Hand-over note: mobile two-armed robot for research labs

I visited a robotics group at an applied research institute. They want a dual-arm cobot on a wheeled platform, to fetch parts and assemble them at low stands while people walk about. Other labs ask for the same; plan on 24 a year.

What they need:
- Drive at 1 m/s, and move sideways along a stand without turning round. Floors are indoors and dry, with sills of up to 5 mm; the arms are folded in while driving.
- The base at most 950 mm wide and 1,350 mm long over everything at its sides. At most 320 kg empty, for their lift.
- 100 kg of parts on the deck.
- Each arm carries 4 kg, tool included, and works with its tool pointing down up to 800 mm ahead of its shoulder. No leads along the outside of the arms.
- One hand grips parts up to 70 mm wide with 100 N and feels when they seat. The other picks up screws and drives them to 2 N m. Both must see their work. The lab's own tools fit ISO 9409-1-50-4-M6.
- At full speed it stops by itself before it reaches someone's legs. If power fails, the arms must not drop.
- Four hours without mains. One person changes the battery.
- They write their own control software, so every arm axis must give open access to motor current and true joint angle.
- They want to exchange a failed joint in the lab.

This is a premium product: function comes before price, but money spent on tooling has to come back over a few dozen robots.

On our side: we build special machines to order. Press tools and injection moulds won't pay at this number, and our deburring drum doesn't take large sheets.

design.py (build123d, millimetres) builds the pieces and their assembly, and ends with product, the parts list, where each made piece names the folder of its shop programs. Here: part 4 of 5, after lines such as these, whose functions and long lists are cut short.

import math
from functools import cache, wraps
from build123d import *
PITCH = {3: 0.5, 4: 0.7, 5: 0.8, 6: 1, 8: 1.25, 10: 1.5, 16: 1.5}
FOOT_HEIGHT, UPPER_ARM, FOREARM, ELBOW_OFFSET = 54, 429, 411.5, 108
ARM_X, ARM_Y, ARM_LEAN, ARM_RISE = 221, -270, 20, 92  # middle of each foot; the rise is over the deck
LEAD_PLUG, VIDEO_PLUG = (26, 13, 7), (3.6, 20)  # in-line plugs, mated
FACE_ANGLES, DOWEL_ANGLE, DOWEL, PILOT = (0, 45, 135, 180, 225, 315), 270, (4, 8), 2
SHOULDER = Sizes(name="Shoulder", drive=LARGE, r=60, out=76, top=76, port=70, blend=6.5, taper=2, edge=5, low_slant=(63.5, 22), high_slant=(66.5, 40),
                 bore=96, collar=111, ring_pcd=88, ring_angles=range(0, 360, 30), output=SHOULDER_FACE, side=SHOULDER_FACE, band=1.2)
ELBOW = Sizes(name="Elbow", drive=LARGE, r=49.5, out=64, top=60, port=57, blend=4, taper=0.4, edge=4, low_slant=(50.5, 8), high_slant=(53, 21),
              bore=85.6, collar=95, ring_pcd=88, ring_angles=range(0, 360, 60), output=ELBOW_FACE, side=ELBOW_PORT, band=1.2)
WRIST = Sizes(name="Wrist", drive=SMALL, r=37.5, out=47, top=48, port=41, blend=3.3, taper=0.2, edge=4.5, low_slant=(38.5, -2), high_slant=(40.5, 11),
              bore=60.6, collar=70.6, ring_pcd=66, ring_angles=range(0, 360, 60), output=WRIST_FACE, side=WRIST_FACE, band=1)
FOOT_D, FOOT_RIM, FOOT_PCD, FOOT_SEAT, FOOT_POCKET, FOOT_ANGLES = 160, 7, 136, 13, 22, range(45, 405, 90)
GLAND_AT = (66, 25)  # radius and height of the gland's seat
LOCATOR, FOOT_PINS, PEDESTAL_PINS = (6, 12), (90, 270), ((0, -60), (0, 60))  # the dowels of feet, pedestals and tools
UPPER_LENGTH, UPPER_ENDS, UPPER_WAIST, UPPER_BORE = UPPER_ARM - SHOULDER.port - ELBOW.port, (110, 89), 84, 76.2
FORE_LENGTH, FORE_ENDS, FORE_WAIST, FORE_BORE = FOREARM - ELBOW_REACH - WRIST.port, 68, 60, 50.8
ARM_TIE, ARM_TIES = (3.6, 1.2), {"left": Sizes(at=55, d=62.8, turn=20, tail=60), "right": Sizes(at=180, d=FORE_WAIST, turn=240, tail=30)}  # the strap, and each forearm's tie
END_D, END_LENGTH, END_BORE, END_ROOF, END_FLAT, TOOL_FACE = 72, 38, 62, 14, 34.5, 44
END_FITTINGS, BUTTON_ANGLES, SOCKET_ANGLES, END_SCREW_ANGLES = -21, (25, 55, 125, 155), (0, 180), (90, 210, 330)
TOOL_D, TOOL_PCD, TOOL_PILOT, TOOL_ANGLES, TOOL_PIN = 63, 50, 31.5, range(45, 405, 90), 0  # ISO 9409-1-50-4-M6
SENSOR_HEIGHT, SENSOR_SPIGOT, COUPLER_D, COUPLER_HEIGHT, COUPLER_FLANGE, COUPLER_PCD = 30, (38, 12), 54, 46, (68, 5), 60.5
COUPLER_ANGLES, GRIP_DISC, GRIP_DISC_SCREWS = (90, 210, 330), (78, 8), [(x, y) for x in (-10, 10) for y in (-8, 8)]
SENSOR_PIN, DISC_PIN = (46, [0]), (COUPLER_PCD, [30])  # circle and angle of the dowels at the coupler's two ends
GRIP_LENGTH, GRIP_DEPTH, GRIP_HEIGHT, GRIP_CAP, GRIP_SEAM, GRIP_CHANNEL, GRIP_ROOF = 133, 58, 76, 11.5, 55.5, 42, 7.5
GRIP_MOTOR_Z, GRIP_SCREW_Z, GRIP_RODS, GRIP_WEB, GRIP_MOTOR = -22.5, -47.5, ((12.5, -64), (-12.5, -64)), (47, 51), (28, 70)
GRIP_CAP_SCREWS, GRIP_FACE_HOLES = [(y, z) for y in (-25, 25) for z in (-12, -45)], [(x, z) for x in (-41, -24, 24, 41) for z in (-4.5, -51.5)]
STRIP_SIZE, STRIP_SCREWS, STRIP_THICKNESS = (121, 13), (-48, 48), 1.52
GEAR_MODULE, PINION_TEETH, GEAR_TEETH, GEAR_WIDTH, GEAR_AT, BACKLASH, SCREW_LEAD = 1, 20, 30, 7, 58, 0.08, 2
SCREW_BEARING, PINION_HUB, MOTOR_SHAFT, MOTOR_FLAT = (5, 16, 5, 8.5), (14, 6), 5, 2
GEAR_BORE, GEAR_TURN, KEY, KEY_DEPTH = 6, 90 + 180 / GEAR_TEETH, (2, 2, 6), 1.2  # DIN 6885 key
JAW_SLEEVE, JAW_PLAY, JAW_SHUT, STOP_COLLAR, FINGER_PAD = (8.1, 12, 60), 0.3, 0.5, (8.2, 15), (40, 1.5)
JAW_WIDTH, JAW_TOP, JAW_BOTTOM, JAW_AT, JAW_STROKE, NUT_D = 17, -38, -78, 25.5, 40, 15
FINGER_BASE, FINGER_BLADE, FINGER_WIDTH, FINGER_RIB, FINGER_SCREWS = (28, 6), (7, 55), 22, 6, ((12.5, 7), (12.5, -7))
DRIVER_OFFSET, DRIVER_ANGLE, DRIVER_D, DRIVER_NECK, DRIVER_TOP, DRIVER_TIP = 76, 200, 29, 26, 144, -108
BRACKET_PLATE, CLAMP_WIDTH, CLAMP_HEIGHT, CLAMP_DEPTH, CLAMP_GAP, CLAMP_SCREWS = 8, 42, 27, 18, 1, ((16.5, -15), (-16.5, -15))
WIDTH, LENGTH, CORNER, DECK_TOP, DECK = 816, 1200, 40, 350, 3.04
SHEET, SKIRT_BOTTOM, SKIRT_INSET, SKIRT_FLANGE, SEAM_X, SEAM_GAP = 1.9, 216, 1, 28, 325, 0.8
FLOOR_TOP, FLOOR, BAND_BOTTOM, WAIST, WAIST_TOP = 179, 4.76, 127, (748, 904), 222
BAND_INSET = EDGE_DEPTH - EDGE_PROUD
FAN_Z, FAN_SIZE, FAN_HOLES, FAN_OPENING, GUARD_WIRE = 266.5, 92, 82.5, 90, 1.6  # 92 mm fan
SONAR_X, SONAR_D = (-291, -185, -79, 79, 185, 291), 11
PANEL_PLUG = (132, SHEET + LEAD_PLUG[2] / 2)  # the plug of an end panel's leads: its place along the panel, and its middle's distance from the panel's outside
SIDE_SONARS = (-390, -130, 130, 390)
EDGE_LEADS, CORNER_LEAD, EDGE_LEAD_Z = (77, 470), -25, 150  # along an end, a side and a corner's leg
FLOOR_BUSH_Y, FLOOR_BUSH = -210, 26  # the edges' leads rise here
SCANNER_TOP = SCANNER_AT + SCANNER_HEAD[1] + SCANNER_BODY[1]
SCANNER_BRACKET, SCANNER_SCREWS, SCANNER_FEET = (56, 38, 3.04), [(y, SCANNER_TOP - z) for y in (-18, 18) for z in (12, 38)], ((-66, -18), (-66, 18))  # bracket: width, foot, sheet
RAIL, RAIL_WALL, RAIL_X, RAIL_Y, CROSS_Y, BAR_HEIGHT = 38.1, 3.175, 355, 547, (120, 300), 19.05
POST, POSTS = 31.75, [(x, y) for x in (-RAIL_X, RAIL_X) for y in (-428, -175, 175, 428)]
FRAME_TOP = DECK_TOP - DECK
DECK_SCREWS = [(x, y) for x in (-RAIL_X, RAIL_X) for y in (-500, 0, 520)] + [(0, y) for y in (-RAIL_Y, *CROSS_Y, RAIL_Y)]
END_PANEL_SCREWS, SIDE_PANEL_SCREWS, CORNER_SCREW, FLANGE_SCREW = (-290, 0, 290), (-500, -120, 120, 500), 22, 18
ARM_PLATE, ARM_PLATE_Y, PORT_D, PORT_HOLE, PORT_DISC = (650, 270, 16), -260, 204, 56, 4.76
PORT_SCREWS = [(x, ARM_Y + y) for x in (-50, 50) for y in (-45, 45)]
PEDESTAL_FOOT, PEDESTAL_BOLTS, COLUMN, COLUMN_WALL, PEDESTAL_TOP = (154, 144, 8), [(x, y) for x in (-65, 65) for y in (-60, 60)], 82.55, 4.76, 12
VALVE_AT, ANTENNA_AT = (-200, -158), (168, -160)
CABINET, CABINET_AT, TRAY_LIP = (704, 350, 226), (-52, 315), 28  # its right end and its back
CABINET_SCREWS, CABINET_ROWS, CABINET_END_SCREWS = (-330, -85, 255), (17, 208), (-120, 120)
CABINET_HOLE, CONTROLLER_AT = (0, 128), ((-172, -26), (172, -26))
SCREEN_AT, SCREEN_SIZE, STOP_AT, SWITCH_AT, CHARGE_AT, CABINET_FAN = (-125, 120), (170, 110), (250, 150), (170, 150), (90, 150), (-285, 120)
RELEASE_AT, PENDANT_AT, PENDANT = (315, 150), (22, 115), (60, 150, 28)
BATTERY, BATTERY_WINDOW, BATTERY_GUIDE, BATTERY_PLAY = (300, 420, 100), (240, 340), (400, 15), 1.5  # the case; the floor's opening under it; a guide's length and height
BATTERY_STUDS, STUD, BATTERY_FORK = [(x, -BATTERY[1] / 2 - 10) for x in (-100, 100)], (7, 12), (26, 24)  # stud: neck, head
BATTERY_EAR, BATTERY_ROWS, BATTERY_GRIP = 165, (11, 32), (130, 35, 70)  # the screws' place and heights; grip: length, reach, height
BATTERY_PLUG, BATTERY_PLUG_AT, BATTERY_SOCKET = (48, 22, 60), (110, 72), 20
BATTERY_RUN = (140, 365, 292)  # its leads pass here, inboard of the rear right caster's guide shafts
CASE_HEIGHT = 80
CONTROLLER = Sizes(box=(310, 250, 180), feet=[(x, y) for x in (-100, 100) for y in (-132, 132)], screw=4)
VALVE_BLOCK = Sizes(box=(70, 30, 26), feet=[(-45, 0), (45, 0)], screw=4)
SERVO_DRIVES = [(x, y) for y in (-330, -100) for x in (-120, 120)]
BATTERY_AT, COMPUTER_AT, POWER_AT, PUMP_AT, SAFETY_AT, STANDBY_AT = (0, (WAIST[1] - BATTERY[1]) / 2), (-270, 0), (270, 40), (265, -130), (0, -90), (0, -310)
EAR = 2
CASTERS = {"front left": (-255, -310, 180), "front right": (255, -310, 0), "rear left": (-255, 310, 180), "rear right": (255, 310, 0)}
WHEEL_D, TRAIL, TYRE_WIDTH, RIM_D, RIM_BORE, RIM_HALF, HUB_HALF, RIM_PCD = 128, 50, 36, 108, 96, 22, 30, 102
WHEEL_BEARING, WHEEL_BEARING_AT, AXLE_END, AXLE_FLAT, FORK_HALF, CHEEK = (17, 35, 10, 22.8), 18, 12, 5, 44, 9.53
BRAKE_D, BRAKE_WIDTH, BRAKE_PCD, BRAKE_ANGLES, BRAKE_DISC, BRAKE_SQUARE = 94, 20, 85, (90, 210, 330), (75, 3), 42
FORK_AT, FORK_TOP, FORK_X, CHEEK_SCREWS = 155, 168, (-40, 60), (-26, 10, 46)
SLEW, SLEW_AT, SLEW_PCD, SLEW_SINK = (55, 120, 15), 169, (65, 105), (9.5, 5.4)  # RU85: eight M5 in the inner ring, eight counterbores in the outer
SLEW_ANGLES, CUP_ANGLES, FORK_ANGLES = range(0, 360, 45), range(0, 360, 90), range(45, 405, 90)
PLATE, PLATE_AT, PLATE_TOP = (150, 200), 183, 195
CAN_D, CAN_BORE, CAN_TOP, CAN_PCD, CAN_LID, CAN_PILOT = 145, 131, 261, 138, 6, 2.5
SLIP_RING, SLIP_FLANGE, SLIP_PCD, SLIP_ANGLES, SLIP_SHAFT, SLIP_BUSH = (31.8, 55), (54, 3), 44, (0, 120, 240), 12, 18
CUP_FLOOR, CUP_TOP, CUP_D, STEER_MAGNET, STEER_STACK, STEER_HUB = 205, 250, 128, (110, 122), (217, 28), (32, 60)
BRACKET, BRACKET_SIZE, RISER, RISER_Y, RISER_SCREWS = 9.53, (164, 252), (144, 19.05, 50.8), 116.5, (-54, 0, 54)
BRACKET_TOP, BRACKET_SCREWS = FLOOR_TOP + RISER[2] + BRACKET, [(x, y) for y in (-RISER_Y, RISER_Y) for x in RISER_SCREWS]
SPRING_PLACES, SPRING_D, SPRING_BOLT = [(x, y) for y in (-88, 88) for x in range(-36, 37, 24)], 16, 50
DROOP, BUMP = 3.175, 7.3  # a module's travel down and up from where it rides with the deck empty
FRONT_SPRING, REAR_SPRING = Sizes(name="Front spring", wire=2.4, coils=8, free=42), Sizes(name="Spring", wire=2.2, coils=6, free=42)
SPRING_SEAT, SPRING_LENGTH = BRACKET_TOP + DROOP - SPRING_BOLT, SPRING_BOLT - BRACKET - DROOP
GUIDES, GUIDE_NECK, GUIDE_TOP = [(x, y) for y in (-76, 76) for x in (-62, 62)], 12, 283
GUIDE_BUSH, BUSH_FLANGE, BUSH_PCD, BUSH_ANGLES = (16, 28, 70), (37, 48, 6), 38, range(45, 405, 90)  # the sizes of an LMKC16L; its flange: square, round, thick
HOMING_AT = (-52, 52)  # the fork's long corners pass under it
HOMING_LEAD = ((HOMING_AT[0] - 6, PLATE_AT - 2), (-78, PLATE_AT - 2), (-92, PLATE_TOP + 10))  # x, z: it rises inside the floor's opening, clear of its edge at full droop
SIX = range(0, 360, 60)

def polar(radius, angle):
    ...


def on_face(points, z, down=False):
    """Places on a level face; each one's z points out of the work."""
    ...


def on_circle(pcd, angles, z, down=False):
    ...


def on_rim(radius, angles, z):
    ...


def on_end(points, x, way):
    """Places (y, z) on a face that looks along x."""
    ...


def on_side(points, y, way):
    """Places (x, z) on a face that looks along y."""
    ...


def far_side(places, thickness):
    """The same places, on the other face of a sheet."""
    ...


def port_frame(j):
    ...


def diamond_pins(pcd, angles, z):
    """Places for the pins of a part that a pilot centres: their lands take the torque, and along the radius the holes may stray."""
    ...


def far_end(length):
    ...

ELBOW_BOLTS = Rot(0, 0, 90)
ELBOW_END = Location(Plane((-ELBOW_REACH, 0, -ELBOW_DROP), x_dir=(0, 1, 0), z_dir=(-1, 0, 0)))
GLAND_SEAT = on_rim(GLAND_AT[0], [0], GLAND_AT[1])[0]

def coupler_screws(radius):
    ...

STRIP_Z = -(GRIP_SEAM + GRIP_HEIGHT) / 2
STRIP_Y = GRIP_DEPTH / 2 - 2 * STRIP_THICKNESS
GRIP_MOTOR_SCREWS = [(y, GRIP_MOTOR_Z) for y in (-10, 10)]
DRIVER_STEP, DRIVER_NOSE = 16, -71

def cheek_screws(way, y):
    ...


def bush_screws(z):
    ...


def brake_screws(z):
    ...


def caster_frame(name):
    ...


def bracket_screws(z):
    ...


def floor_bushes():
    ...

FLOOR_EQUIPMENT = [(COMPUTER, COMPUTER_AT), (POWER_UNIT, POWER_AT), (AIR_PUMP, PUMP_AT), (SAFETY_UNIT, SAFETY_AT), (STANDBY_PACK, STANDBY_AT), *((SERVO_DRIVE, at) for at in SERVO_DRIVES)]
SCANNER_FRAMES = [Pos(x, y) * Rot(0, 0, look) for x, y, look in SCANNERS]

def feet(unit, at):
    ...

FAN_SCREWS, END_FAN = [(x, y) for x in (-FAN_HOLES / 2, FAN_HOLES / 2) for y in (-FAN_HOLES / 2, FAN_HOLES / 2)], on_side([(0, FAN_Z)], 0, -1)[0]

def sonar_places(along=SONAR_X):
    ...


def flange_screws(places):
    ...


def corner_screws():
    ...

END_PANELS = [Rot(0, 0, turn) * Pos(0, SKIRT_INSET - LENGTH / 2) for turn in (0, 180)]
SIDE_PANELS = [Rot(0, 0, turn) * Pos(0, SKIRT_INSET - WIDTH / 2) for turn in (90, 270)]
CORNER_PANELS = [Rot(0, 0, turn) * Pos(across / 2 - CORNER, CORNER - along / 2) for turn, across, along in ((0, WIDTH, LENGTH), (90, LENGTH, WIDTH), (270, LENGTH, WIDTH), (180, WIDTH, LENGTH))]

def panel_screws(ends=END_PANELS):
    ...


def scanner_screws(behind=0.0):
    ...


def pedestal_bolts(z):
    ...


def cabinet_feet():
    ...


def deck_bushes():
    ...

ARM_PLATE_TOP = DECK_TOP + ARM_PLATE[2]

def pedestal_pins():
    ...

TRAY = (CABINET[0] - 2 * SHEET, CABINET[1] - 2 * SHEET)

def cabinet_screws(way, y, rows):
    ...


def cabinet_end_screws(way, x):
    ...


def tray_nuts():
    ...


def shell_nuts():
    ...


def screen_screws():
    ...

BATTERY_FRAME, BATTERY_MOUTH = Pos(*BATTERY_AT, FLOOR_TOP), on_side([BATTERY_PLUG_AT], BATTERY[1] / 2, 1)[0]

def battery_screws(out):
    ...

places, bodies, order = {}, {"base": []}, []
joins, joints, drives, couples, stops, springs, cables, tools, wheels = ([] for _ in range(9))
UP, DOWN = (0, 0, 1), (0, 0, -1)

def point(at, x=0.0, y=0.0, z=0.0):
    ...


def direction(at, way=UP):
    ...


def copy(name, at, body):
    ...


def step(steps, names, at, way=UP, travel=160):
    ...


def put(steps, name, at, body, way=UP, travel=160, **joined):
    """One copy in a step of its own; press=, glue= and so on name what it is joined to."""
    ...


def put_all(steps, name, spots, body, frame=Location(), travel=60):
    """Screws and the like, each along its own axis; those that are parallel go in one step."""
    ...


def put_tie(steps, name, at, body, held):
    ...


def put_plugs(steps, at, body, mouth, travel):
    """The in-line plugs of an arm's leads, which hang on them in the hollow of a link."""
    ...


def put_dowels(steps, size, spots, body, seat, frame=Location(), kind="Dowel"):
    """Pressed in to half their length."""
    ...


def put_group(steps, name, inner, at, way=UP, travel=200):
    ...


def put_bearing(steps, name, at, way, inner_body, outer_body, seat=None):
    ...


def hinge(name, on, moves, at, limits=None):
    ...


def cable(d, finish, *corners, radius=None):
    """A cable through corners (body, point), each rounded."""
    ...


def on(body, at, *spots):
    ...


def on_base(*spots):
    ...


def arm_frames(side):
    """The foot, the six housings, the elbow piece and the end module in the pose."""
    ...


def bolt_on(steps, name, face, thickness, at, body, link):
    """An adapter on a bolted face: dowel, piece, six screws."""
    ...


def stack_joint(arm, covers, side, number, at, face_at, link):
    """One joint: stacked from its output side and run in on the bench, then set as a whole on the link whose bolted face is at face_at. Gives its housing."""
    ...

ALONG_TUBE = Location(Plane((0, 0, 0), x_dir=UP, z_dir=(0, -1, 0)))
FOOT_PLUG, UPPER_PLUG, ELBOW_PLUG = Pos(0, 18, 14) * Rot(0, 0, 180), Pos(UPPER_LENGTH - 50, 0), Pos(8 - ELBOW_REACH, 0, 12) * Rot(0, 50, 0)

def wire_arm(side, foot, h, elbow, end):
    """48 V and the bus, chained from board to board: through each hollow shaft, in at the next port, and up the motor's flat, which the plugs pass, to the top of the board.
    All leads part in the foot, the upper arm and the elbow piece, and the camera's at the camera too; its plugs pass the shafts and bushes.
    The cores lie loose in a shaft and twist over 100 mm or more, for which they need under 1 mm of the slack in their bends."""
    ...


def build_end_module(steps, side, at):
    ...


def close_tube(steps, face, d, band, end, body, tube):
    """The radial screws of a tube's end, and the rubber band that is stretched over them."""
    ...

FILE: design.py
def build_arm(side):
    foot, h, elbow, end = arm_frames(side)
    upper, fore, link = h[1] * port_frame(SHOULDER), elbow * ELBOW_END, lambda k: f"{side} link {k}"
    faces = (foot * Pos(0, 0, FOOT_HEIGHT), h[0] * port_frame(SHOULDER), elbow * ELBOW_BOLTS, h[4] * port_frame(WRIST), h[5] * port_frame(WRIST), end)
    base = put(order, "Foot", foot, "base")
    put_all(order, "Cap screw M10x25", on_circle(FOOT_PCD, FOOT_ANGLES, FOOT_SEAT), "base", foot)
    put(order, "Foot gland", foot * GLAND_SEAT, "base", travel=25)
    covers, plugs = [], (foot * FOOT_PLUG, upper * ALONG_TUBE * UPPER_PLUG, fore * ALONG_TUBE * ELBOW_PLUG)
    put_plugs(order, plugs[0], "base", foot, 70)
    shoulder = stack_joint(order, covers, side, 2, h[1], faces[1], stack_joint(order, covers, side, 1, h[0], faces[0], base))
    adapter = bolt_on(order, "Shoulder adapter", SHOULDER.side, SHOULDER.side.adapter[1], upper, link(2), shoulder)
    upper_arm = put(order, "Upper arm", upper, link(2), travel=40, press=adapter)
    close_tube(order, SHOULDER.side, UPPER_ENDS[0], "Shoulder tube band", upper, link(2), upper_arm)

    outer = []  # from the end module in to the elbow
    last = build_end_module(outer, side, end)
    for number in (6, 5, 4):
        last = stack_joint(outer, covers, side, number, h[number - 1], faces[number - 1], last)
    adapter = bolt_on(outer, "Wrist adapter", WRIST.side, WRIST.side.adapter[1], h[3] * port_frame(WRIST), link(3), last)
    forearm = put(outer, "Forearm", fore, link(3), DOWN, 40, press=adapter)
    close_tube(outer, WRIST.side, FORE_ENDS, "Forearm band", fore * far_end(FORE_LENGTH), link(3), forearm)
    bend = put(outer, "Elbow piece", elbow, link(3), (1, 0, 0), 40, press=forearm)
    close_tube(outer, WRIST.side, FORE_ENDS, "Forearm band", fore, link(3), forearm)
    put_plugs(outer, plugs[2], link(3), elbow, 70)
    last = stack_joint(outer, covers, side, 3, h[2], faces[2], bend)
    adapter = bolt_on(outer, "Elbow adapter", ELBOW.side, ELBOW.side.adapter[1], h[2] * port_frame(ELBOW), link(2), last)
    joins.append([adapter, upper_arm, "press"])
    put_plugs(order, plugs[1], link(2), upper, 120)  # drawn out on their loop, mated, and pushed back
    put_group(order, f"{side} outer arm", outer, upper, travel=60)
    close_tube(order, ELBOW.side, UPPER_ENDS[1], "Elbow tube band", upper * far_end(UPPER_LENGTH), link(2), upper_arm)
    order.extend(covers)
    put_tie(order, f"{side.capitalize()} forearm tie", fore * Pos(0, 0, ARM_TIES[side].at) * Rot(0, 0, ARM_TIES[side].turn), link(3), forearm)
    wire_arm(side, foot, h, elbow, end)
    return end * Pos(0, 0, -TOOL_FACE)


SOCKET_MOUTH, SOCKET_LEVEL = END_D / 2 + 5, TOOL_FACE + END_FITTINGS


def gripper_frame(tool):
    return tool * Pos(0, 0, -SENSOR_HEIGHT - COUPLER_HEIGHT - GRIP_DISC[1])


def build_gripper(tool, body):
    at, steps, half = gripper_frame(tool), [], GRIP_LENGTH / 2
    along = lambda x, y, z, way=1: at * Pos(x, y, z) * Rot(0, 90 * way, 0) * Rot(0, 0, 90 * way)  # z along the gripper, y up
    sensor_steps = []
    sensor = put(sensor_steps, "Force sensor", tool, body)
    put_dowels(sensor_steps, LOCATOR, on_circle(TOOL_PCD, [TOOL_PIN], 0), body, sensor, tool)
    put_group(order, "force sensor", sensor_steps, tool, DOWN, 60)
    put_all(order, "Cap screw M6x16", on_circle(TOOL_PCD, TOOL_ANGLES, -8, down=True), body, tool)
    put(steps, "Gripper body", at, body)
    case, spindle = copy("Gripper motor", along(GRIP_WEB[0], 0, GRIP_MOTOR_Z), body), copy("Gripper motor shaft", along(GRIP_WEB[0], 0, GRIP_MOTOR_Z), "gripper motor")
    step(steps, [case, spindle], at, (-1, 0, 0))
    put_all(steps, "Countersunk screw M3x8", on_end(GRIP_MOTOR_SCREWS, GRIP_WEB[1], 1), body, at)
    pinion = put(steps, "Gripper pinion", along(GEAR_AT, 0, GRIP_MOTOR_Z) * Rot(0, 0, -90), "gripper motor")
    put(steps, "Set screw M3x5", at * Pos(GEAR_AT - PINION_HUB[1] / 2, 0, GRIP_MOTOR_Z - MOTOR_FLAT) * Rot(180, 0, 0), "gripper motor", travel=70)

    slide, jaws, nuts = [], {}, {}
    screw = put(slide, "Ball screw", along(0, 0, GRIP_SCREW_Z), "ball screw")
    for way, name in ((1, "right jaw"), (-1, "left jaw")):
        jaws[name] = at * Rot(0, 0, 90 - 90 * way) * Pos(JAW_AT, 0, 0)
        nuts[name] = put(slide, "Ball nut", along(way * JAW_AT, 0, GRIP_SCREW_Z, way), name)
        jaw_steps = []
        jaw = put(jaw_steps, "Jaw", jaws[name], name, glue=nuts[name])
        put(jaw_steps, "Jaw sleeve", jaws[name] * on_end(GRIP_RODS[:1], JAW_WIDTH, -1)[0], name, press=jaw)
        put_group(slide, name, jaw_steps, jaws[name], (1, 0, 0))
    seat = along(GEAR_AT, 0, GRIP_SCREW_Z) * Rot(0, 0, GEAR_TURN)
    put(slide, "Key", seat, "ball screw", (1, 0, 0), 40)
    gear = put(slide, "Gripper gear", seat, "ball screw", glue=screw)
    rods = put_all(slide, "Guide rod", [along(-half - 6, y, z) for y, z in GRIP_RODS], body, travel=160)
    for rod, (y, z) in zip(rods, GRIP_RODS):
        collar = put(slide, "Stop collar", along(-half, y, z), body, DOWN, 30, glue=rod)
    stops.append({"joint": "left jaw", "at": JAW_SHUT + JAW_STROKE - JAW_AT, "between": [jaw, collar]})
    put_group(steps, "gripper slide", slide, at, DOWN)
    for way, name in ((1, "Gripper cap"), (-1, "Gripper socket cap")):
        end, cap_steps = along(way * half, 0, 0, way), []
        cap = put(cap_steps, name, end, body)
        inner, _ = put_bearing(cap_steps, "Screw bearing", end * Pos(0, GRIP_SCREW_Z, 0), DOWN, "ball screw", body, cap)
        joins.append([inner, screw, "press"])
        put_group(steps, name.lower(), cap_steps, end, travel=40)
        put_all(steps, "Cap screw M3x16", on_face(GRIP_CAP_SCREWS, GRIP_CAP - 3.5), body, end)
        strip = at * Rot(0, 0, 90 - 90 * way) * Pos(0, -STRIP_Y, STRIP_Z) * Rot(90, 0, 0)
        put(steps, "Guide cover", strip, body)
        put(steps, "Guide strip", strip * Pos(0, 0, STRIP_THICKNESS), body)
        put_all(steps, "Button screw M3x6", on_face([(x, 0) for x in STRIP_SCREWS], 2 * STRIP_THICKNESS), body, strip)
    plug = along(-half - GRIP_CAP, 0, -17, -1)
    put(steps, "Gripper plug", plug, body)
    for name, jaw in jaws.items():
        finger = put(steps, "Finger", jaw * Pos(0, 0, JAW_BOTTOM), name, DOWN)
        put(steps, "Finger pad", jaw * on_end([(0, JAW_BOTTOM - FINGER_BLADE[1] + FINGER_PAD[0] / 2)], FINGER_PAD[1], -1)[0], name, travel=20, glue=finger)
        put_all(steps, "Cap screw M3x12", on_face(FINGER_SCREWS, JAW_BOTTOM - FINGER_BASE[1], down=True), name, jaw)
        joints.append({"name": name, "type": "slide", "on": body, "moves": name, "at": point(jaw, 0, *GRIP_RODS[0]), "axis": direction(jaw, (1, 0, 0)), "range": [JAW_SHUT - JAW_AT, JAW_SHUT + JAW_STROKE - JAW_AT]})
    disc = put(steps, "Gripper disc", at, body)
    put_dowels(steps, DOWEL, on_circle(*DISC_PIN, GRIP_DISC[1]), body, disc, at)
    put_all(steps, "Countersunk screw M4x16", on_face(GRIP_DISC_SCREWS, GRIP_DISC[1] + 2), body, at)
    coupler = put(steps, "Coupler", tool, body)
    put_dowels(steps, DOWEL, diamond_pins(*SENSOR_PIN, -SENSOR_HEIGHT), body, coupler, tool, "Hardened pin")
    put_all(steps, "Cap screw M3x12", on_circle(COUPLER_PCD, SIX, COUPLER_FLANGE[1] - SENSOR_HEIGHT - COUPLER_HEIGHT), body, tool)
    put_group(order, "gripper", steps, at, DOWN, 30)
    put_all(order, "Cap screw M4x16", coupler_screws(COUPLER_D / 2), body, tool, 20)

    hinge("ball screw", body, "ball screw", along(0, 0, GRIP_SCREW_Z))
    hinge("gripper motor", body, "gripper motor", along(0, 0, GRIP_MOTOR_Z))
    couples.extend([{"follows": "ball screw", "drive": "right jaw", "ratio": -360 / SCREW_LEAD, "between": [screw, nuts["right jaw"]], "unit": True},
                    {"follows": "left jaw", "drive": "ball screw", "ratio": -SCREW_LEAD / 360, "between": [nuts["left jaw"], screw], "unit": True},
                    {"follows": "gripper motor", "drive": "ball screw", "ratio": -GEAR_TEETH / PINION_TEETH, "between": [pinion, gear]}])
    drives.append({"joint": "right jaw", "by": [case, spindle], "rated": 100, "peak": 200, "speed": 50, "brake": True})  # at each finger, after the friction of screw, gears and sleeves
    tools.append({"on": "Gripper body-1", "at": point(at, 0, 0, JAW_BOTTOM - 40), "payload_kg": 2.1})  # 4 kg less gripper and force sensor
    cable(3, "black rubber", *on(body, at, (GRIP_WEB[0] - GRIP_MOTOR[1], 0, -17), (-half - 3.5, 0, -17)))
    cable(5, "black rubber", *on(body, plug, (0, 30, 21), (0, 55, 21)), *on(body, tool, (-72, 4, -8), (-66, 0, SOCKET_LEVEL), (-SOCKET_MOUTH, 0, SOCKET_LEVEL)), radius=25)
    cable(5, "black rubber", *on(body, tool, (SOCKET_MOUTH, 0, SOCKET_LEVEL), (62, 0, SOCKET_LEVEL), (45, 58, SOCKET_LEVEL), (-45, 80, 38), (-82, 80, -20), (-76, 80, -190), (-76, 42, -190), (-72, 42, -15),
                                 (*polar(TOOL_D / 2, 150), -15)), radius=18)  # the force sensor's lead hangs in a loop


def build_screwdriver(tool, body):
    """It stands beside the wrist, and would meet J5: with this tool on, the controller keeps J6 between 70 degrees before and 125 after the pose."""
    frame, steps = tool * Rot(0, 0, DRIVER_ANGLE), []
    at = frame * Pos(DRIVER_OFFSET, 0, 0) * Rot(0, 0, -40)
    bracket = put(steps, "Driver bracket", frame, body)
    put_dowels(steps, LOCATOR, on_circle(TOOL_PCD, [TOOL_PIN], 0), body, bracket, tool)
    put_group(order, "driver bracket", steps, frame, DOWN, 40)
    put_all(order, "Cap screw M6x16", on_circle(TOOL_PCD, TOOL_ANGLES, -BRACKET_PLATE, down=True), body, tool)
    case, nose, spindle = copy("Screwdriver body", at, body), copy("Screwdriver nose", at, body), copy("Screwdriver spindle", at, "bit")
    step(order, [case, nose, spindle], frame, (1, 0, 0), 60)
    cap = put(order, "Driver cap", frame, body, (1, 0, 0), 40)
    put_all(order, "Cap screw M4x25", on_end(CLAMP_SCREWS, DRIVER_OFFSET + CLAMP_GAP / 2 + CLAMP_DEPTH - 1, 1), body, frame, 40)
    joins.extend([[nose, bracket, "clamp"], [nose, cap, "clamp"]])
    put(order, "Air elbow", at * on_rim(9.5, [0], DRIVER_NOSE + 9)[0], body, travel=20)
    hinge("bit", body, "bit", at)
    drives.append({"joint": "bit", "by": [case, spindle], "rated": 0.6, "peak": 2, "speed": 3000})
    tools.append({"on": nose, "at": point(at, 0, 0, DRIVER_TIP), "payload_kg": 3.3})  # 4 kg less the screwdriver
    cable(4, "black rubber", *on(body, at, (0, 0, DRIVER_TOP), (0, 0, DRIVER_TOP + 18)), *on(body, tool, (-68, 0, DRIVER_TOP + 18), (-68, 0, SOCKET_LEVEL), (-SOCKET_MOUTH, 0, SOCKET_LEVEL)))


WHEEL_FRAME = Pos(TRAIL, 0, WHEEL_D / 2) * Rot(-90, 0, 0)
CABLE_LEVEL, CASE_TOP = 303, FLOOR_TOP + CASE_HEIGHT

def build_caster(name):
    at, (sprung, fork, wheel) = caster_frame(name), (f"{name} {part}" for part in ("module", "fork", "wheel"))
    hub, steps, wheel_steps, rim_steps, cover_steps, lid_steps, cup_steps = at * WHEEL_FRAME, [], [], [], [], [], []
    plate = put(steps, "Caster plate", at, sprung)
    shafts = put_all(steps, "Guide shaft", on_face(GUIDES, 0), sprung, at)
    put_all(steps, "Guide washer", on_face(GUIDES, PLATE_AT, down=True), sprung, at)
    put_all(steps, "Cap screw M8x16", on_face(GUIDES, PLATE_AT - 1.6, down=True), sprung, at)
    rings = put_all(steps, "Bump ring", on_face(GUIDES, PLATE_TOP), sprung, at, 100)
    joins.extend([ring, shaft, "press"] for ring, shaft in zip(rings, shafts))
    step(steps, [copy("Steering bearing inner ring", at, fork), copy("Steering bearing outer ring", at, sprung)], at, DOWN)
    put_all(steps, "Cap screw M5x20", on_circle(SLEW_PCD[1], SLEW_ANGLES, SLEW_AT + SLEW_SINK[1], down=True), sprung, at)
    put(steps, "Homing switch", at, sprung, DOWN)
    put_all(steps, "Cap screw M3x12", on_face([HOMING_AT], PLATE_AT - 6, down=True), sprung, at)
    fork_plate = put(steps, "Fork plate", at, fork, DOWN)
    grip = put(steps, "Slip ring bush", at * Pos(0, 0, SLEW_AT + 2), fork, press=fork_plate)
    put_all(steps, "Cap screw M5x20", on_circle(SLEW_PCD[0], FORK_ANGLES, FORK_AT, down=True), fork, at)
    cup = put(cup_steps, "Rotor cup", at, fork)
    steer_rotor = put(cup_steps, "Steering rotor", at, fork, glue=cup)
    put(cup_steps, "Steering encoder ring", at, fork, glue=cup)
    put_group(steps, f"{name} rotor", cup_steps, at)
    put_all(steps, "Cap screw M5x30", on_circle(SLEW_PCD[0], CUP_ANGLES, CUP_FLOOR), fork, at, 120)
    put(steps, "Motor can", at, sprung)
    lid = put(lid_steps, "Can lid", at, sprung)
    put(lid_steps, "Steering read head", at, sprung, DOWN, glue=lid)
    steer_stator = put(lid_steps, "Steering stator", at, sprung, DOWN, glue=lid)
    put_group(steps, f"{name} stator", lid_steps, at)  # lowered on rods in its screws' holes, against the magnets' pull
    put_all(steps, "Cap screw M4x80", on_circle(CAN_PCD, SIX, CAN_TOP + CAN_LID), sprung, at, 100)
    slip_ring, slip_rotor = copy("Slip ring", at, sprung), copy("Slip ring rotor", at, fork)
    step(steps, [slip_ring, slip_rotor], at)
    joins.append([slip_rotor, grip, "press"])
    put_all(steps, "Cap screw M4x10", on_circle(SLIP_PCD, SLIP_ANGLES, CAN_TOP + CAN_LID + SLIP_FLANGE[1]), sprung, at)

    axle = put(wheel_steps, "Axle", hub, fork)
    wheel_stator = put(wheel_steps, "Wheel stator", hub, fork, glue=axle)
    put(wheel_steps, "Wheel read head", hub, fork, glue=wheel_stator)
    rim = put(rim_steps, "Rim", hub, wheel)
    tyre = put(rim_steps, "Tyre", hub, wheel, glue=rim)
    low, _ = put_bearing(rim_steps, "Wheel bearing", hub * Pos(0, 0, -WHEEL_BEARING_AT - WHEEL_BEARING[2]), UP, fork, wheel, rim)
    wheel_rotor = put(rim_steps, "Wheel rotor", hub, wheel, glue=rim)
    put_group(wheel_steps, f"{name} rim", rim_steps, hub, DOWN)
    cover = put(cover_steps, "Wheel cover", hub, wheel)
    high, _ = put_bearing(cover_steps, "Wheel bearing", hub * Pos(0, 0, WHEEL_BEARING_AT), DOWN, fork, wheel, cover)
    put(cover_steps, "Wheel encoder ring", hub, wheel, DOWN, glue=cover)
    put_group(wheel_steps, f"{name} wheel cover", cover_steps, hub)
    put_all(wheel_steps, "Cap screw M3x10", on_circle(RIM_PCD, SIX, RIM_HALF + 3), wheel, hub)
    brake, disc = copy("Wheel brake", hub, fork), copy("Wheel brake disc", hub, wheel)
    step(wheel_steps, [brake, disc], hub, DOWN, 60)
    joins.extend([[low, axle, "press"], [high, axle, "press"]])
    for way in (-1, 1):
        put(wheel_steps, "Fork cheek", at * Pos(0, way * FORK_HALF + CHEEK * (way > 0), 0) * Rot(90, 0, 0), fork, (0, 0, -way))
        seat = on_side([(TRAIL, WHEEL_D / 2)], way * (FORK_HALF + CHEEK), way)
        put_all(wheel_steps, "Axle washer", seat, fork, at)
        put_all(wheel_steps, "Cap screw M6x12", [seat[0] * Pos(0, 0, 1.6)], fork, at)
    put_all(wheel_steps, "Cap screw M5x16", brake_screws(-FORK_HALF - CHEEK), fork, hub)
    put_group(steps, f"{name} wheel", wheel_steps, at, DOWN)
    put_all(steps, "Cap screw M6x20", cheek_screws(-1, FORK_HALF + CHEEK) + cheek_screws(1, FORK_HALF + CHEEK), fork, at)

    for spring, (x, y) in zip(put_all(steps, (FRONT_SPRING if "front" in name else REAR_SPRING).name, on_face(SPRING_PLACES, SPRING_SEAT), sprung, at), SPRING_PLACES):
        springs.append({"copy": spring, "from": [sprung, point(at, x, y, SPRING_SEAT)], "to": ["base", point(at, x, y, SPRING_SEAT + SPRING_LENGTH)]})
    bracket = put(steps, "Spring bracket", at, "base")  # held down on its springs while the bolts go in
    bolts = put_all(steps, "Shoulder screw 8x50", on_face(SPRING_PLACES, BRACKET_TOP + DROOP), sprung, at, 70)
    bushes = put_all(steps, "Guide bush", on_face(GUIDES, BRACKET_TOP), "base", at, 90)
    put_all(steps, "Cap screw M4x14", bush_screws(BRACKET_TOP + BUSH_FLANGE[2]), "base", at)
    put_all(order, "Bracket riser", on_face([(0, -RISER_Y), (0, RISER_Y)], FLOOR_TOP), "base", at)
    put_group(order, f"{name} caster", steps, at, travel=300)
    put_all(order, "Cap screw M6x80", bracket_screws(BRACKET_TOP), "base", at, 90)
    put_all(order, "Lock nut M6", far_side(bracket_screws(FLOOR_TOP), FLOOR), "base", at)

    # The base rides on the springs, clear of both stops, so all four driven wheels keep their grip on an uneven floor.
    # The bolts' heads catch a module that hangs free, and the rings one that is struck from below.
    joints.append({"name": f"{name} suspension", "type": "slide", "on": "base", "moves": sprung, "at": point(at, *GUIDES[0], BRACKET_TOP + BUSH_FLANGE[2] / 2), "axis": UP, "range": [-DROOP, BUMP]})
    stops.extend([{"joint": f"{name} suspension", "at": -DROOP, "between": [bolts[0], bracket]}, {"joint": f"{name} suspension", "at": BUMP, "between": [bushes[0], rings[0]]}])
    hinge(f"{name} steering", sprung, fork, at * Pos(0, 0, SLEW_AT + SLEW[2] / 2))
    hinge(wheel, fork, wheel, hub)
    drives.extend([{"joint": f"{name} steering", "by": [steer_stator, steer_rotor], "rated": 6, "peak": 15, "speed": 360},
                   {"joint": wheel, "by": [wheel_stator, wheel_rotor], "rated": 3, "peak": 9, "speed": 900, "brake": True}])
    wheels.append([wheel, tyre])

    x, y = SERVO_DRIVES[list(CASTERS).index(name)]
    to_drive = lambda along: on_base((x, y + along, CABLE_LEVEL), (x, y + along, CASE_TOP))
    groove, head = WHEEL_D / 2 + 6.3, polar(59, 150)
    brake_y, under = BRAKE_WIDTH / 2 - FORK_HALF, FORK_AT - 17
    cable(4, "black rubber", *on(fork, at, (TRAIL, 14.5, groove), (TRAIL, 41.5, groove), (TRAIL, 41.5, under), (0, 1.6, under), (0, 1.6, FORK_AT)))  # wheel and its encoder
    cable(3, "red plastic", *on(fork, at, (TRAIL, brake_y, (WHEEL_D + BRAKE_D) / 2), (TRAIL, brake_y, under), (0, -2.2, under), (0, -2.2, FORK_AT)))  # brake
    cable(6, "black rubber", *on(sprung, at, (0, 0, CAN_TOP + CAN_LID + SLIP_FLANGE[1]), (0, 0, CABLE_LEVEL)), *to_drive(20))
    cable(5, "black rubber", *on(sprung, at, (-43, 0, sum(STEER_STACK) + 5), (-43, 0, CABLE_LEVEL)), *to_drive(0))
    cable(3, "grey plastic", *on(sprung, at, (*head, CAN_TOP - 2), (*head, CABLE_LEVEL)), *to_drive(-20))
    cable(2, "grey plastic", *on(sprung, at, *((along, HOMING_AT[1], z) for along, z in HOMING_LEAD), (HOMING_LEAD[-1][0], HOMING_AT[1], CABLE_LEVEL)), *to_drive(math.copysign(45, CASTERS[name][0])))


def build_chassis():
    floor = put(order, "Floor plate", Location(), "base")
    low, inward = Pos(0, 0, BAND_BOTTOM), Pos(0, BAND_INSET - SKIRT_INSET, 0)
    sides = [(at * low * inward, name) for panels, name in ((END_PANELS, "end"), (SIDE_PANELS, "side")) for at in panels]
    corners = [at * low for at in CORNER_PANELS]
    strips = [put(order, f"Band {name}", at, "base", DOWN, weld=floor) for at, name in sides]
    bends = [put(order, "Band corner", at, "base", DOWN, weld=floor) for at in corners]
    walls = []
    put(order, "Waist end", Pos(0, -WAIST[1] / 2, FLOOR_TOP), "base", weld=floor)
    for way, turn in ((-1, 180), (1, 0)):
        put(order, "Battery guide", BATTERY_FRAME * Rot(0, 0, turn - 90) * Pos(0, BATTERY[0] / 2 + BATTERY_PLAY), "base", weld=floor)

        walls.append(put(order, "Waist rear", Pos(0, (WAIST[1] - SHEET) / 2, FLOOR_TOP) * Rot(0, 0, turn), "base", weld=floor))
        put(order, "Waist side", Rot(0, 0, turn + 90) * Pos(0, -WAIST[0] / 2, FLOOR_TOP), "base", weld=floor)
    nuts = put_all(order, "Clinch nut M4", far_side(battery_screws(0), SHEET), "base", BATTERY_FRAME, 15)
    joins.extend([nut, walls[k // len(BATTERY_ROWS)], "press"] for k, nut in enumerate(nuts))
    for at, bend in zip(corners, bends):
        put(order, "Corner safety edge", at, "base", (*polar(1, -45), 0), glue=bend)
    for (at, name), strip in zip(sides, strips):
        put(order, f"{name.capitalize()} safety edge", at, "base", (0, -1, 0), glue=strip)
    joins.extend([bush, floor, "press"] for bush in put_all(order, "Floor bush", floor_bushes(), "base"))


def build_equipment():
    for name, (unit, at) in zip(("Computer", "Power unit", "Air pump", "Safety controller", "Standby pack", *["Servo drive"] * 4), FLOOR_EQUIPMENT):
        put(order, name, Pos(*at, FLOOR_TOP), "base")
        put_all(order, "Cap screw M4x6", on_face(feet(unit, at), FLOOR_TOP + EAR), "base", travel=130)
    put_all(order, "Keyhole stud", on_face(BATTERY_STUDS, 0), "base", BATTERY_FRAME)
    for at in SCANNER_FRAMES:
        steps, sheet = [], SCANNER_BRACKET[2]
        put(steps, "Scanner bracket", at, "base")
        scanner = put(steps, "Safety scanner", at, "base", (1, 0, 0))
        put_all(steps, "Cap screw M5x10", scanner_screws(sheet), "base", at)
        put_group(order, f"{scanner} on its bracket", steps, at)
        put_all(order, "Cap screw M5x10", on_face(SCANNER_FEET, FLOOR_TOP + sheet), "base", at, 130)


def build_frame():
    steps, top = [], Pos(0, 0, FRAME_TOP)
    rails = [put(steps, "Side rail", top * Pos(-RAIL_X, 0) * Rot(0, 0, 90), "base")]
    cross = [put(steps, "Cross rail", top * Pos(0, y), "base", weld=rails[0]) for y in (-RAIL_Y, *CROSS_Y, RAIL_Y)]
    cross += [put(steps, "Arm bar", top * Pos(0, ARM_Y + y), "base", weld=rails[0]) for y in sorted({y for x, y in PEDESTAL_BOLTS})]
    rails.append(put(steps, "Side rail", top * Pos(RAIL_X, 0) * Rot(0, 0, 90), "base", weld=cross))
    for x, y in POSTS:
        put(steps, "Post", Pos(x, y, FLOOR_TOP), "base", DOWN, weld=rails[x > 0])
    put_group(order, "frame", steps, top)
    put_all(order, "Cap screw M10x25", on_face(POSTS, FLOOR_TOP - FLOOR, down=True), "base")


def put_sheet(steps, name, at, way, thread, nuts, thickness=SHEET, travel=200):
    """A sheet with its clinch nuts, which are pressed in behind these places after coating."""
    inner = []
    sheet = put(inner, name, at, "base")
    joins.extend([nut, sheet, "press"] for nut in put_all(inner, f"Clinch nut M{thread}", far_side(nuts, thickness), "base", at, 15))
    put_group(steps, f"{sheet} with nuts", inner, at, way, travel)
    return sheet


def put_fan(steps, seat):
    behind = seat * Pos(0, 0, -SHEET - GUARD_WIRE)
    put(steps, "Fan guard", behind, "base", DOWN)
    put(steps, "Fan", behind, "base", DOWN)
    put_all(steps, "Button screw M3x10", on_face(FAN_SCREWS, 0), "base", seat)


def put_end_panel(steps, at):
    panel = put_sheet(steps, "End panel", at, DOWN, 3, flange_screws(END_PANEL_SCREWS))
    put_fan(steps, at * END_FAN)
    joins.extend([sonar, panel, "glue"] for sonar in put_all(steps, "Ultrasonic sensor", sonar_places(), "base", at))
    put(steps, "Lead plug", at * on_side([(PANEL_PLUG[0], FAN_Z)], PANEL_PLUG[1], -1)[0], "base", DOWN, 60, glue=panel)


def build_hood():
    """Each panel slides out from under the deck when its own screws are out."""
    steps = []
    deck = put_sheet(steps, "Deck", Location(), UP, CONTROLLER.screw, on_face(cabinet_feet(), DECK_TOP), DECK)
    joins.extend([bush, deck, "press"] for bush in put_all(steps, "Deck bush", deck_bushes(), "base"))
    put_end_panel(steps, END_PANELS[0])
    for at in SIDE_PANELS:
        panel = put_sheet(steps, "Side panel", at, DOWN, 3, flange_screws(SIDE_PANEL_SCREWS))
        joins.extend([sonar, panel, "glue"] for sonar in put_all(steps, "Ultrasonic sensor", sonar_places(SIDE_SONARS), "base", at))
    for at in CORNER_PANELS:
        put_sheet(steps, "Corner panel", at, DOWN, 3, corner_screws())
    put_all(steps, "Countersunk screw M3x8", [Pos(0, 0, DECK) * p for p in panel_screws(END_PANELS[:1])], "base")
    put_group(order, "hood", steps, Location())
    put_all(order, "Countersunk screw M3x8", on_face(DECK_SCREWS, DECK_TOP), "base")


def build_battery():
    """It goes into the standing robot last, from a trolley as high as the floor plate; the rear panel closes behind it."""
    battery, steps = put(order, "Battery", BATTERY_FRAME, "base", (0, 1, 0), 620), []
    put_all(order, "Cap screw M4x10", battery_screws(EAR), "base", BATTERY_FRAME, 170)
    put(order, "Battery plug", BATTERY_FRAME * BATTERY_MOUTH, "base", travel=190, press=battery)
    put_end_panel(steps, END_PANELS[1])
    put_group(order, "rear panel", steps, Location(), (0, 1, 0), 60)
    put_all(order, "Countersunk screw M3x8", flange_screws(END_PANEL_SCREWS), "base", Pos(0, 0, DECK) * END_PANELS[1])


CABINET_FRAME = Pos(*CABINET_AT, DECK_TOP)


def build_cabinet():
    at, front, rear_steps = CABINET_FRAME, TRAY[1] / 2, []
    put_sheet(order, "Cabinet tray", at, UP, 4, tray_nuts())
    for spot in CONTROLLER_AT:
        put(order, "Arm controller", at * Pos(*spot, SHEET), "base", travel=250)
    put_all(order, "Cap screw M4x10", on_face(cabinet_feet(), DECK_TOP + SHEET + EAR), "base", travel=200)
    put_sheet(order, "Cabinet shell", at, UP, 4, shell_nuts(), travel=260)
    put(order, "Cabinet front", at * Pos(0, -front), "base", (0, -1, 0), 40)
    back = at * Pos(0, front)
    panel = put_sheet(rear_steps, "Cabinet back", back, UP, 3, on_side(screen_screws(), SHEET, 1))
    put_fan(rear_steps, back * on_side([CABINET_FAN], SHEET, 1)[0])
    put_all(rear_steps, "Touch screen", on_side([SCREEN_AT], SHEET, 1), "base", back)
    put_all(rear_steps, "Button screw M3x8", on_side(screen_screws(), SHEET + 4, 1), "base", back)
    for name, spot in (("Stop button", STOP_AT), ("Main switch", SWITCH_AT), ("Charging socket", CHARGE_AT), ("Release button", RELEASE_AT)):
        seat = back * on_side([spot], SHEET, 1)[0]
        put(rear_steps, name, seat, "base")
        put(rear_steps, "Panel nut", seat, "base", DOWN)
    put_group(order, "cabinet back", rear_steps, at, (0, 1, 0), 80)
    for way in (-1, 1):
        put_all(order, "Button screw M4x8", cabinet_screws(way, front + SHEET, CABINET_ROWS) + cabinet_end_screws(way, CABINET[0] / 2), "base", at, 30)
    put(order, "Radio pendant", back * on_side([PENDANT_AT], SHEET, 1)[0], "base", magnet=panel)


def build_pedestals():
    plate = put(order, "Arm plate", Location(), "base")
    put_dowels(order, LOCATOR, pedestal_pins(), "base", plate)
    put(order, "Port disc", Pos(0, ARM_Y, ARM_PLATE_TOP), "base")
    put_all(order, "Cap screw M6x12", on_face(PORT_SCREWS, ARM_PLATE_TOP + PORT_DISC), "base")
    put(order, "Valve block", Pos(*VALVE_AT, ARM_PLATE_TOP), "base")
    put_all(order, "Cap screw M4x8", on_face(feet(VALVE_BLOCK, VALVE_AT), ARM_PLATE_TOP + EAR), "base")
    put(order, "Antenna", Pos(*ANTENNA_AT, ARM_PLATE_TOP), "base")
    for side, way in (("left", -1), ("right", 1)):
        steps, at = [], Pos(way * ARM_X, ARM_Y, ARM_PLATE_TOP) * Rot(0, 0, 90 + 90 * way)
        foot = put(steps, "Pedestal foot", at, "base")
        column = put(steps, "Pedestal column", at * Pos(0, 0, PEDESTAL_FOOT[2]), "base", weld=foot)
        top = put(steps, "Pedestal top", arm_frames(side)[0], "base", weld=column)
        put_group(order, f"{side} pedestal", steps, at)
        put_dowels(order, LOCATOR, on_circle(FOOT_PCD, FOOT_PINS, 0), "base", top, arm_frames(side)[0])
    put_all(order, "Cap screw M8x45", pedestal_bolts(ARM_PLATE_TOP + PEDESTAL_FOOT[2]), "base", travel=140)


def wire_base():
    """The leads under the deck run at one level, over the cases and under the frame."""
    level = lambda *spots: [(x, y, CABLE_LEVEL) for x, y in spots]
    up = lambda at, x=0, y=0: [(at[0] + x, at[1] + y, CASE_TOP), (at[0] + x, at[1] + y, CABLE_LEVEL)]
    down = lambda at, x=0, y=0: up(at, x, y)[::-1]
    hole_x, hole_y = CABINET_AT[0] + CABINET_HOLE[0], CABINET_AT[1] + CABINET_HOLE[1]
    rise = lambda x, y, z: [*level((x + hole_x, 240), (x + hole_x, y + hole_y)), (x + hole_x, y + hole_y, z)]
    case_back, panel = CABINET_AT[1] + CONTROLLER_AT[0][1] + CONTROLLER.box[1] / 2, CABINET_AT[1] + CABINET[1] / 2
    to_case = lambda way, z: [(hole_x + 90 * way, case_back + 24, z), (hole_x + 90 * way, case_back, z)]
    for aside, finish in ((-6, "red plastic"), (6, "black rubber")):  # with a bow, on which the plug is drawn and laid beside the battery's way
        x, y, z = point(BATTERY_FRAME * BATTERY_MOUTH, aside, 0, BATTERY_PLUG[2] - BATTERY_SOCKET)
        cable(7.5, finish, *on_base((x, y, z), (x, y + 36 - aside, z), (230 - aside, y + 36 - aside, z + 20), (190 - aside, y - 60, BATTERY_RUN[2]), (BATTERY_RUN[0] - aside, *BATTERY_RUN[1:]), *down(POWER_AT, -55 - aside)))
    cable(4, "black rubber", *on_base(*up(POWER_AT, -55, 40), *down(COMPUTER_AT, 55, 80)))
    cable(3, "black rubber", *on_base(*up(POWER_AT, 0, -65), *down(PUMP_AT, 5)))
    for x, y in SERVO_DRIVES:
        inner = -math.copysign(56, y)
        cable(6, "red plastic", *on_base(*up(POWER_AT, x / 6, y / 6), *down((x, y), 10, inner)))
        cable(4, "green plastic", *on_base(*up(COMPUTER_AT, x / 6, y / 6), *down((x, y), -10, inner)))
        cable(5, "yellow plastic", *on_base(*up(SAFETY_AT, x / 2.4, y / 8), *down((x, y), -10, -inner)))  # stop, torque off and brake; the wheel's speed comes back
        cable(3, "red plastic", *on_base(*up(STANDBY_AT, x / 4, y / 20), *down((x, y), 10, -inner)))  # brake release
    for k, at in enumerate(SCANNER_FRAMES):
        x, y, z = point(at, -25, 0, SCANNER_TOP)
        cable(6, "yellow plastic", *on_base((x, y, z), *level((x, y), (x / 5 + 20, y - math.copysign(60, y))), *down(SAFETY_AT, 12 * k - 12, math.copysign(42, y))))
    cable(5, "yellow plastic", *on_base(*up(SAFETY_AT, 50, 15), *down(POWER_AT, -65, -50)))  # 24 V, the contactors' coils and their feedback, radio stop
    cable(4, "green plastic", *on_base(*up(SAFETY_AT, -50, 15), *down(COMPUTER_AT, 65, -60)))  # state and scans
    cable(3, "black rubber", *on_base(*up(POWER_AT, -45, -70), *down(STANDBY_AT, 12, 15)))  # keeps the pack charged
    for way, side in ((-1, "left"), (1, "right")):
        cable(7.5, "red plastic", *on_base(*up(POWER_AT, -50, 66 + 5 * way), *rise(7 * way, -8, 385), *to_case(way, 385)))
        cable(4, "green plastic", *on_base(*up(COMPUTER_AT, 50, 100 + 5 * way), *rise(18 * way, -4, 400), *to_case(way, 400)))
        cable(4, "yellow plastic", *on_base(*up(SAFETY_AT, 30 * way, 42), *rise(9 * way, -18, 415), *to_case(way, 415)))  # stop
        foot = arm_frames(side)[0]
        loop = [*on("base", foot, (GLAND_AT[0] + 20, 0, GLAND_AT[1]), (GLAND_AT[0] + 92, 0, GLAND_AT[1])), *on_base((way * 9, ARM_Y - 8, 400), (way * 9, ARM_Y - 8, 372))]
        cable(9, "black rubber", *loop, *on_base((way * 9, ARM_Y - 8, 290), (hole_x + way * 7, hole_y + 4, 290), (hole_x + way * 7, hole_y + 4, 440), (hole_x + way * 90, hole_y + 4, 440),
                                                 (hole_x + way * 90, case_back, 470)), radius=45)
    for k, (spot, depth, source) in enumerate(((STOP_AT, 32, (SAFETY_AT, 45, 42)), (SWITCH_AT, 32, (POWER_AT, -8, 76)), (CHARGE_AT, 32, (POWER_AT, 4, 76)),
                                               (SCREEN_AT, 30, (COMPUTER_AT, 16, 76)), (RELEASE_AT, 32, (STANDBY_AT, -12, 15)), (RELEASE_AT, 32, (SAFETY_AT, -45, 42)))):
        x, z = CABINET_AT[0] + spot[0], DECK_TOP + spot[1]
        cable(4, "black rubber", *on_base(*up(*source), *rise(6 * k - 15, 17, 430), (x, panel - depth - 18, z - 45), (x, panel - depth - 18, z), (x, panel - depth, z)))
    x, z = CABINET_AT[0] + CABINET_FAN[0], DECK_TOP + CABINET_FAN[1]
    cable(2.5, "black rubber", *on_base(*up(POWER_AT, 30, 76), *rise(-19, 9, 415), (x, panel - 48, 415), (x, panel - 48, z), (x, panel - 25 - GUARD_WIRE, z)))
    edges = [(at, along, BAND_INSET - SKIRT_INSET) for panels, along in zip((END_PANELS, SIDE_PANELS), EDGE_LEADS) for at in panels]
    edges += [(at, CORNER_LEAD, BAND_INSET - CORNER) for at in CORNER_PANELS]
    for k, (at, along, back) in enumerate(edges):  # the safety edges' leads run under the floor, clear of the wheels, and rise through its bushes
        start, inside = (point(at, along, back + depth, EDGE_LEAD_Z) for depth in (0, 25))
        x, way = 3.5 * (k % 4 - 1.5), math.copysign(1, start[1])
        y = FLOOR_BUSH_Y + 4 * (k // 4) - 2
        cable(3, "black rubber", *on_base(start, inside, (x, way * EDGE_LEADS[1], EDGE_LEAD_Z), (x, y, EDGE_LEAD_Z), *level((x, y)), *down(SAFETY_AT, 3 * x, 8 * (k // 4) - 28)))
    for at in SIDE_PANELS:
        for y in SIDE_SONARS:
            start, (x, along, _) = point(at, y, 22, FAN_Z), point(at, y, 31, FAN_Z)
            inward = math.copysign(100, along)
            cable(2.5, "black rubber", *on_base(start, (x, along, FAN_Z), *level((x, along), (x, inward)), *down(COMPUTER_AT, x / 8, inward - along / 40)))
    for at in END_PANELS:  # the leads of sensors and fan end in the panel's plug; those beyond it have a bow, on which the panel is drawn out and unplugged
        inside = lambda x, y, z=FAN_Z: point(at, x, y, z)
        way, (plug, depth), half = math.copysign(1, at.position.Y), PANEL_PLUG, LEAD_PLUG[0] / 2
        for x, y in (*((sonar, 22) for sonar in SONAR_X), (0, 25 + SHEET + GUARD_WIRE)):
            cable(2.5, "black rubber", *on_base(inside(x, y), inside(x, 42), inside(plug - half - 19, 42), inside(plug - half - 19, depth), inside(plug - half, depth)))
        bow = [inside(plug + half, depth), inside(plug + half + 15, depth), inside(plug + half + 15, 55, FAN_Z - 15), inside(265, 75, FAN_Z - 15), inside(265, 75, CABLE_LEVEL), *level((-way * 165, way * 500))]
        cable(4, "black rubber", *on_base(*bow, *level((-165, way * 215)), *down(COMPUTER_AT, 60, way * 108)))  # six signals
        cable(3, "black rubber", *on_base(*bow, *level((0, way * 215)), *down(POWER_AT, -65, way * 30)))  # 24 V and ground


def wire_outside():
    """What loops over the deck: air lines and a lead to the valve block, and the antenna's two leads. Nothing outside an arm crosses a joint."""
    valve = lambda x: [(VALVE_AT[0] + x, VALVE_AT[1], 470), (VALVE_AT[0] + x, VALVE_AT[1], ARM_PLATE_TOP + VALVE_BLOCK.box[2])]
    port = lambda x, y, end: [(*end, CASE_TOP), (*end, CABLE_LEVEL), (x, ARM_Y + y, CABLE_LEVEL), (x, ARM_Y + y, 378)]
    pump = lambda k: (PUMP_AT[0] - 30 + 9 * k, PUMP_AT[1] - 15)
    air = ((7, "orange plastic", (13, -16), [(60, -290, 440), (-20, -270, 520), (-175, -160, 520)], 22), (7, "orange plastic", (-10, -19), [(-45, -300, 450), (-130, -240, 520), (-205, -160, 505)], -8),
           (5, "blue plastic", (-1, 6), [(-8, -255, 455), (-60, -225, 495), (-150, -190, 395), (-180, -200, 480)], 8), (5, "blue plastic", (-19, -12), [(-55, -310, 440), (-175, -180, 545), (-235, -160, 510)], -22))
    for k, (d, finish, through, loop, x) in enumerate(air):
        cable(d, finish, *on_base(*port(*through, pump(k)), *loop, *valve(x)), radius=70)
    lying, (x, y) = ARM_PLATE_TOP + 22, VALVE_AT
    cable(5, "black rubber", *on_base(*port(-16, 14, (-220, -90)), (-60, -235, 405), (-140, -200, lying), (-290, -185, lying + 10), (-345, -215, lying), (-345, y, 405), (-285, y, ARM_PLATE_TOP + 15),
                                      (x - VALVE_BLOCK.box[0] / 2, y, ARM_PLATE_TOP + 15)), radius=40)
    x, y = ANTENNA_AT
    cable(5, "black rubber", *on_base(*port(16, 14, (250, -20)), (50, -245, 400), (120, -205, 400), (95, -185, 520), (130, -165, 560), (x, y, 500), (x, y, ARM_PLATE_TOP + 25)), radius=30)  # radio stop
    cable(3, "black rubber", *on_base(*port(4, 20, (-205, -100)), (40, -230, 400), (x - 50, y, ARM_PLATE_TOP + 7), (x - 20, y, ARM_PLATE_TOP + 7)), radius=30)


def made(name, material, finish):
    return {name: {"folder": name.lower().replace(" ", "_"), "material": material, "finish": finish}}


def bought(name, unit, finish, grams, material="steel", threads=()):
    return {name: {"bought": unit, "finish": finish, "material": material, "grams": grams, **({"threads": list(threads)} if threads else {})}}


def bearing(name, unit, grams):
    return bought(f"{name} inner ring", unit, "steel", round(0.35 * grams, 1)) | bought(f"{name} outer ring", unit, "steel", round(0.65 * grams, 1))


def threads(spots, d, depth, male=False, pitch=None):
    return [{"male": male, "d": d, "pitch": pitch or PITCH[d], "from": point(p), "to": point(p, 0, 0, -depth)} for p in spots]


AL, HARD_AL, CAST_AL, STEEL, DC01 = "aluminium 6061-T6", "aluminium 7075-T6", "aluminium A356", "mild steel S235", "steel DC01"
ARM_GREY, LINK_GREY, SILVER, PALE, DARK, BLACK = "#3b3b3e paint", "#70757a paint", "#c2c5c6 paint", "#b4b8ac paint", "#26282a paint", "#111112 paint"
STANDARDS = {"Cap screw": "ISO4762", "Hexagon screw": "ISO4017", "Countersunk screw": "ISO10642", "Button screw": "ISO7380", "Tapping screw": "TAPPING", "Dowel": "ISO2338", "Lock nut": "ISO7040", "Clinch nut": "CLINCH"}
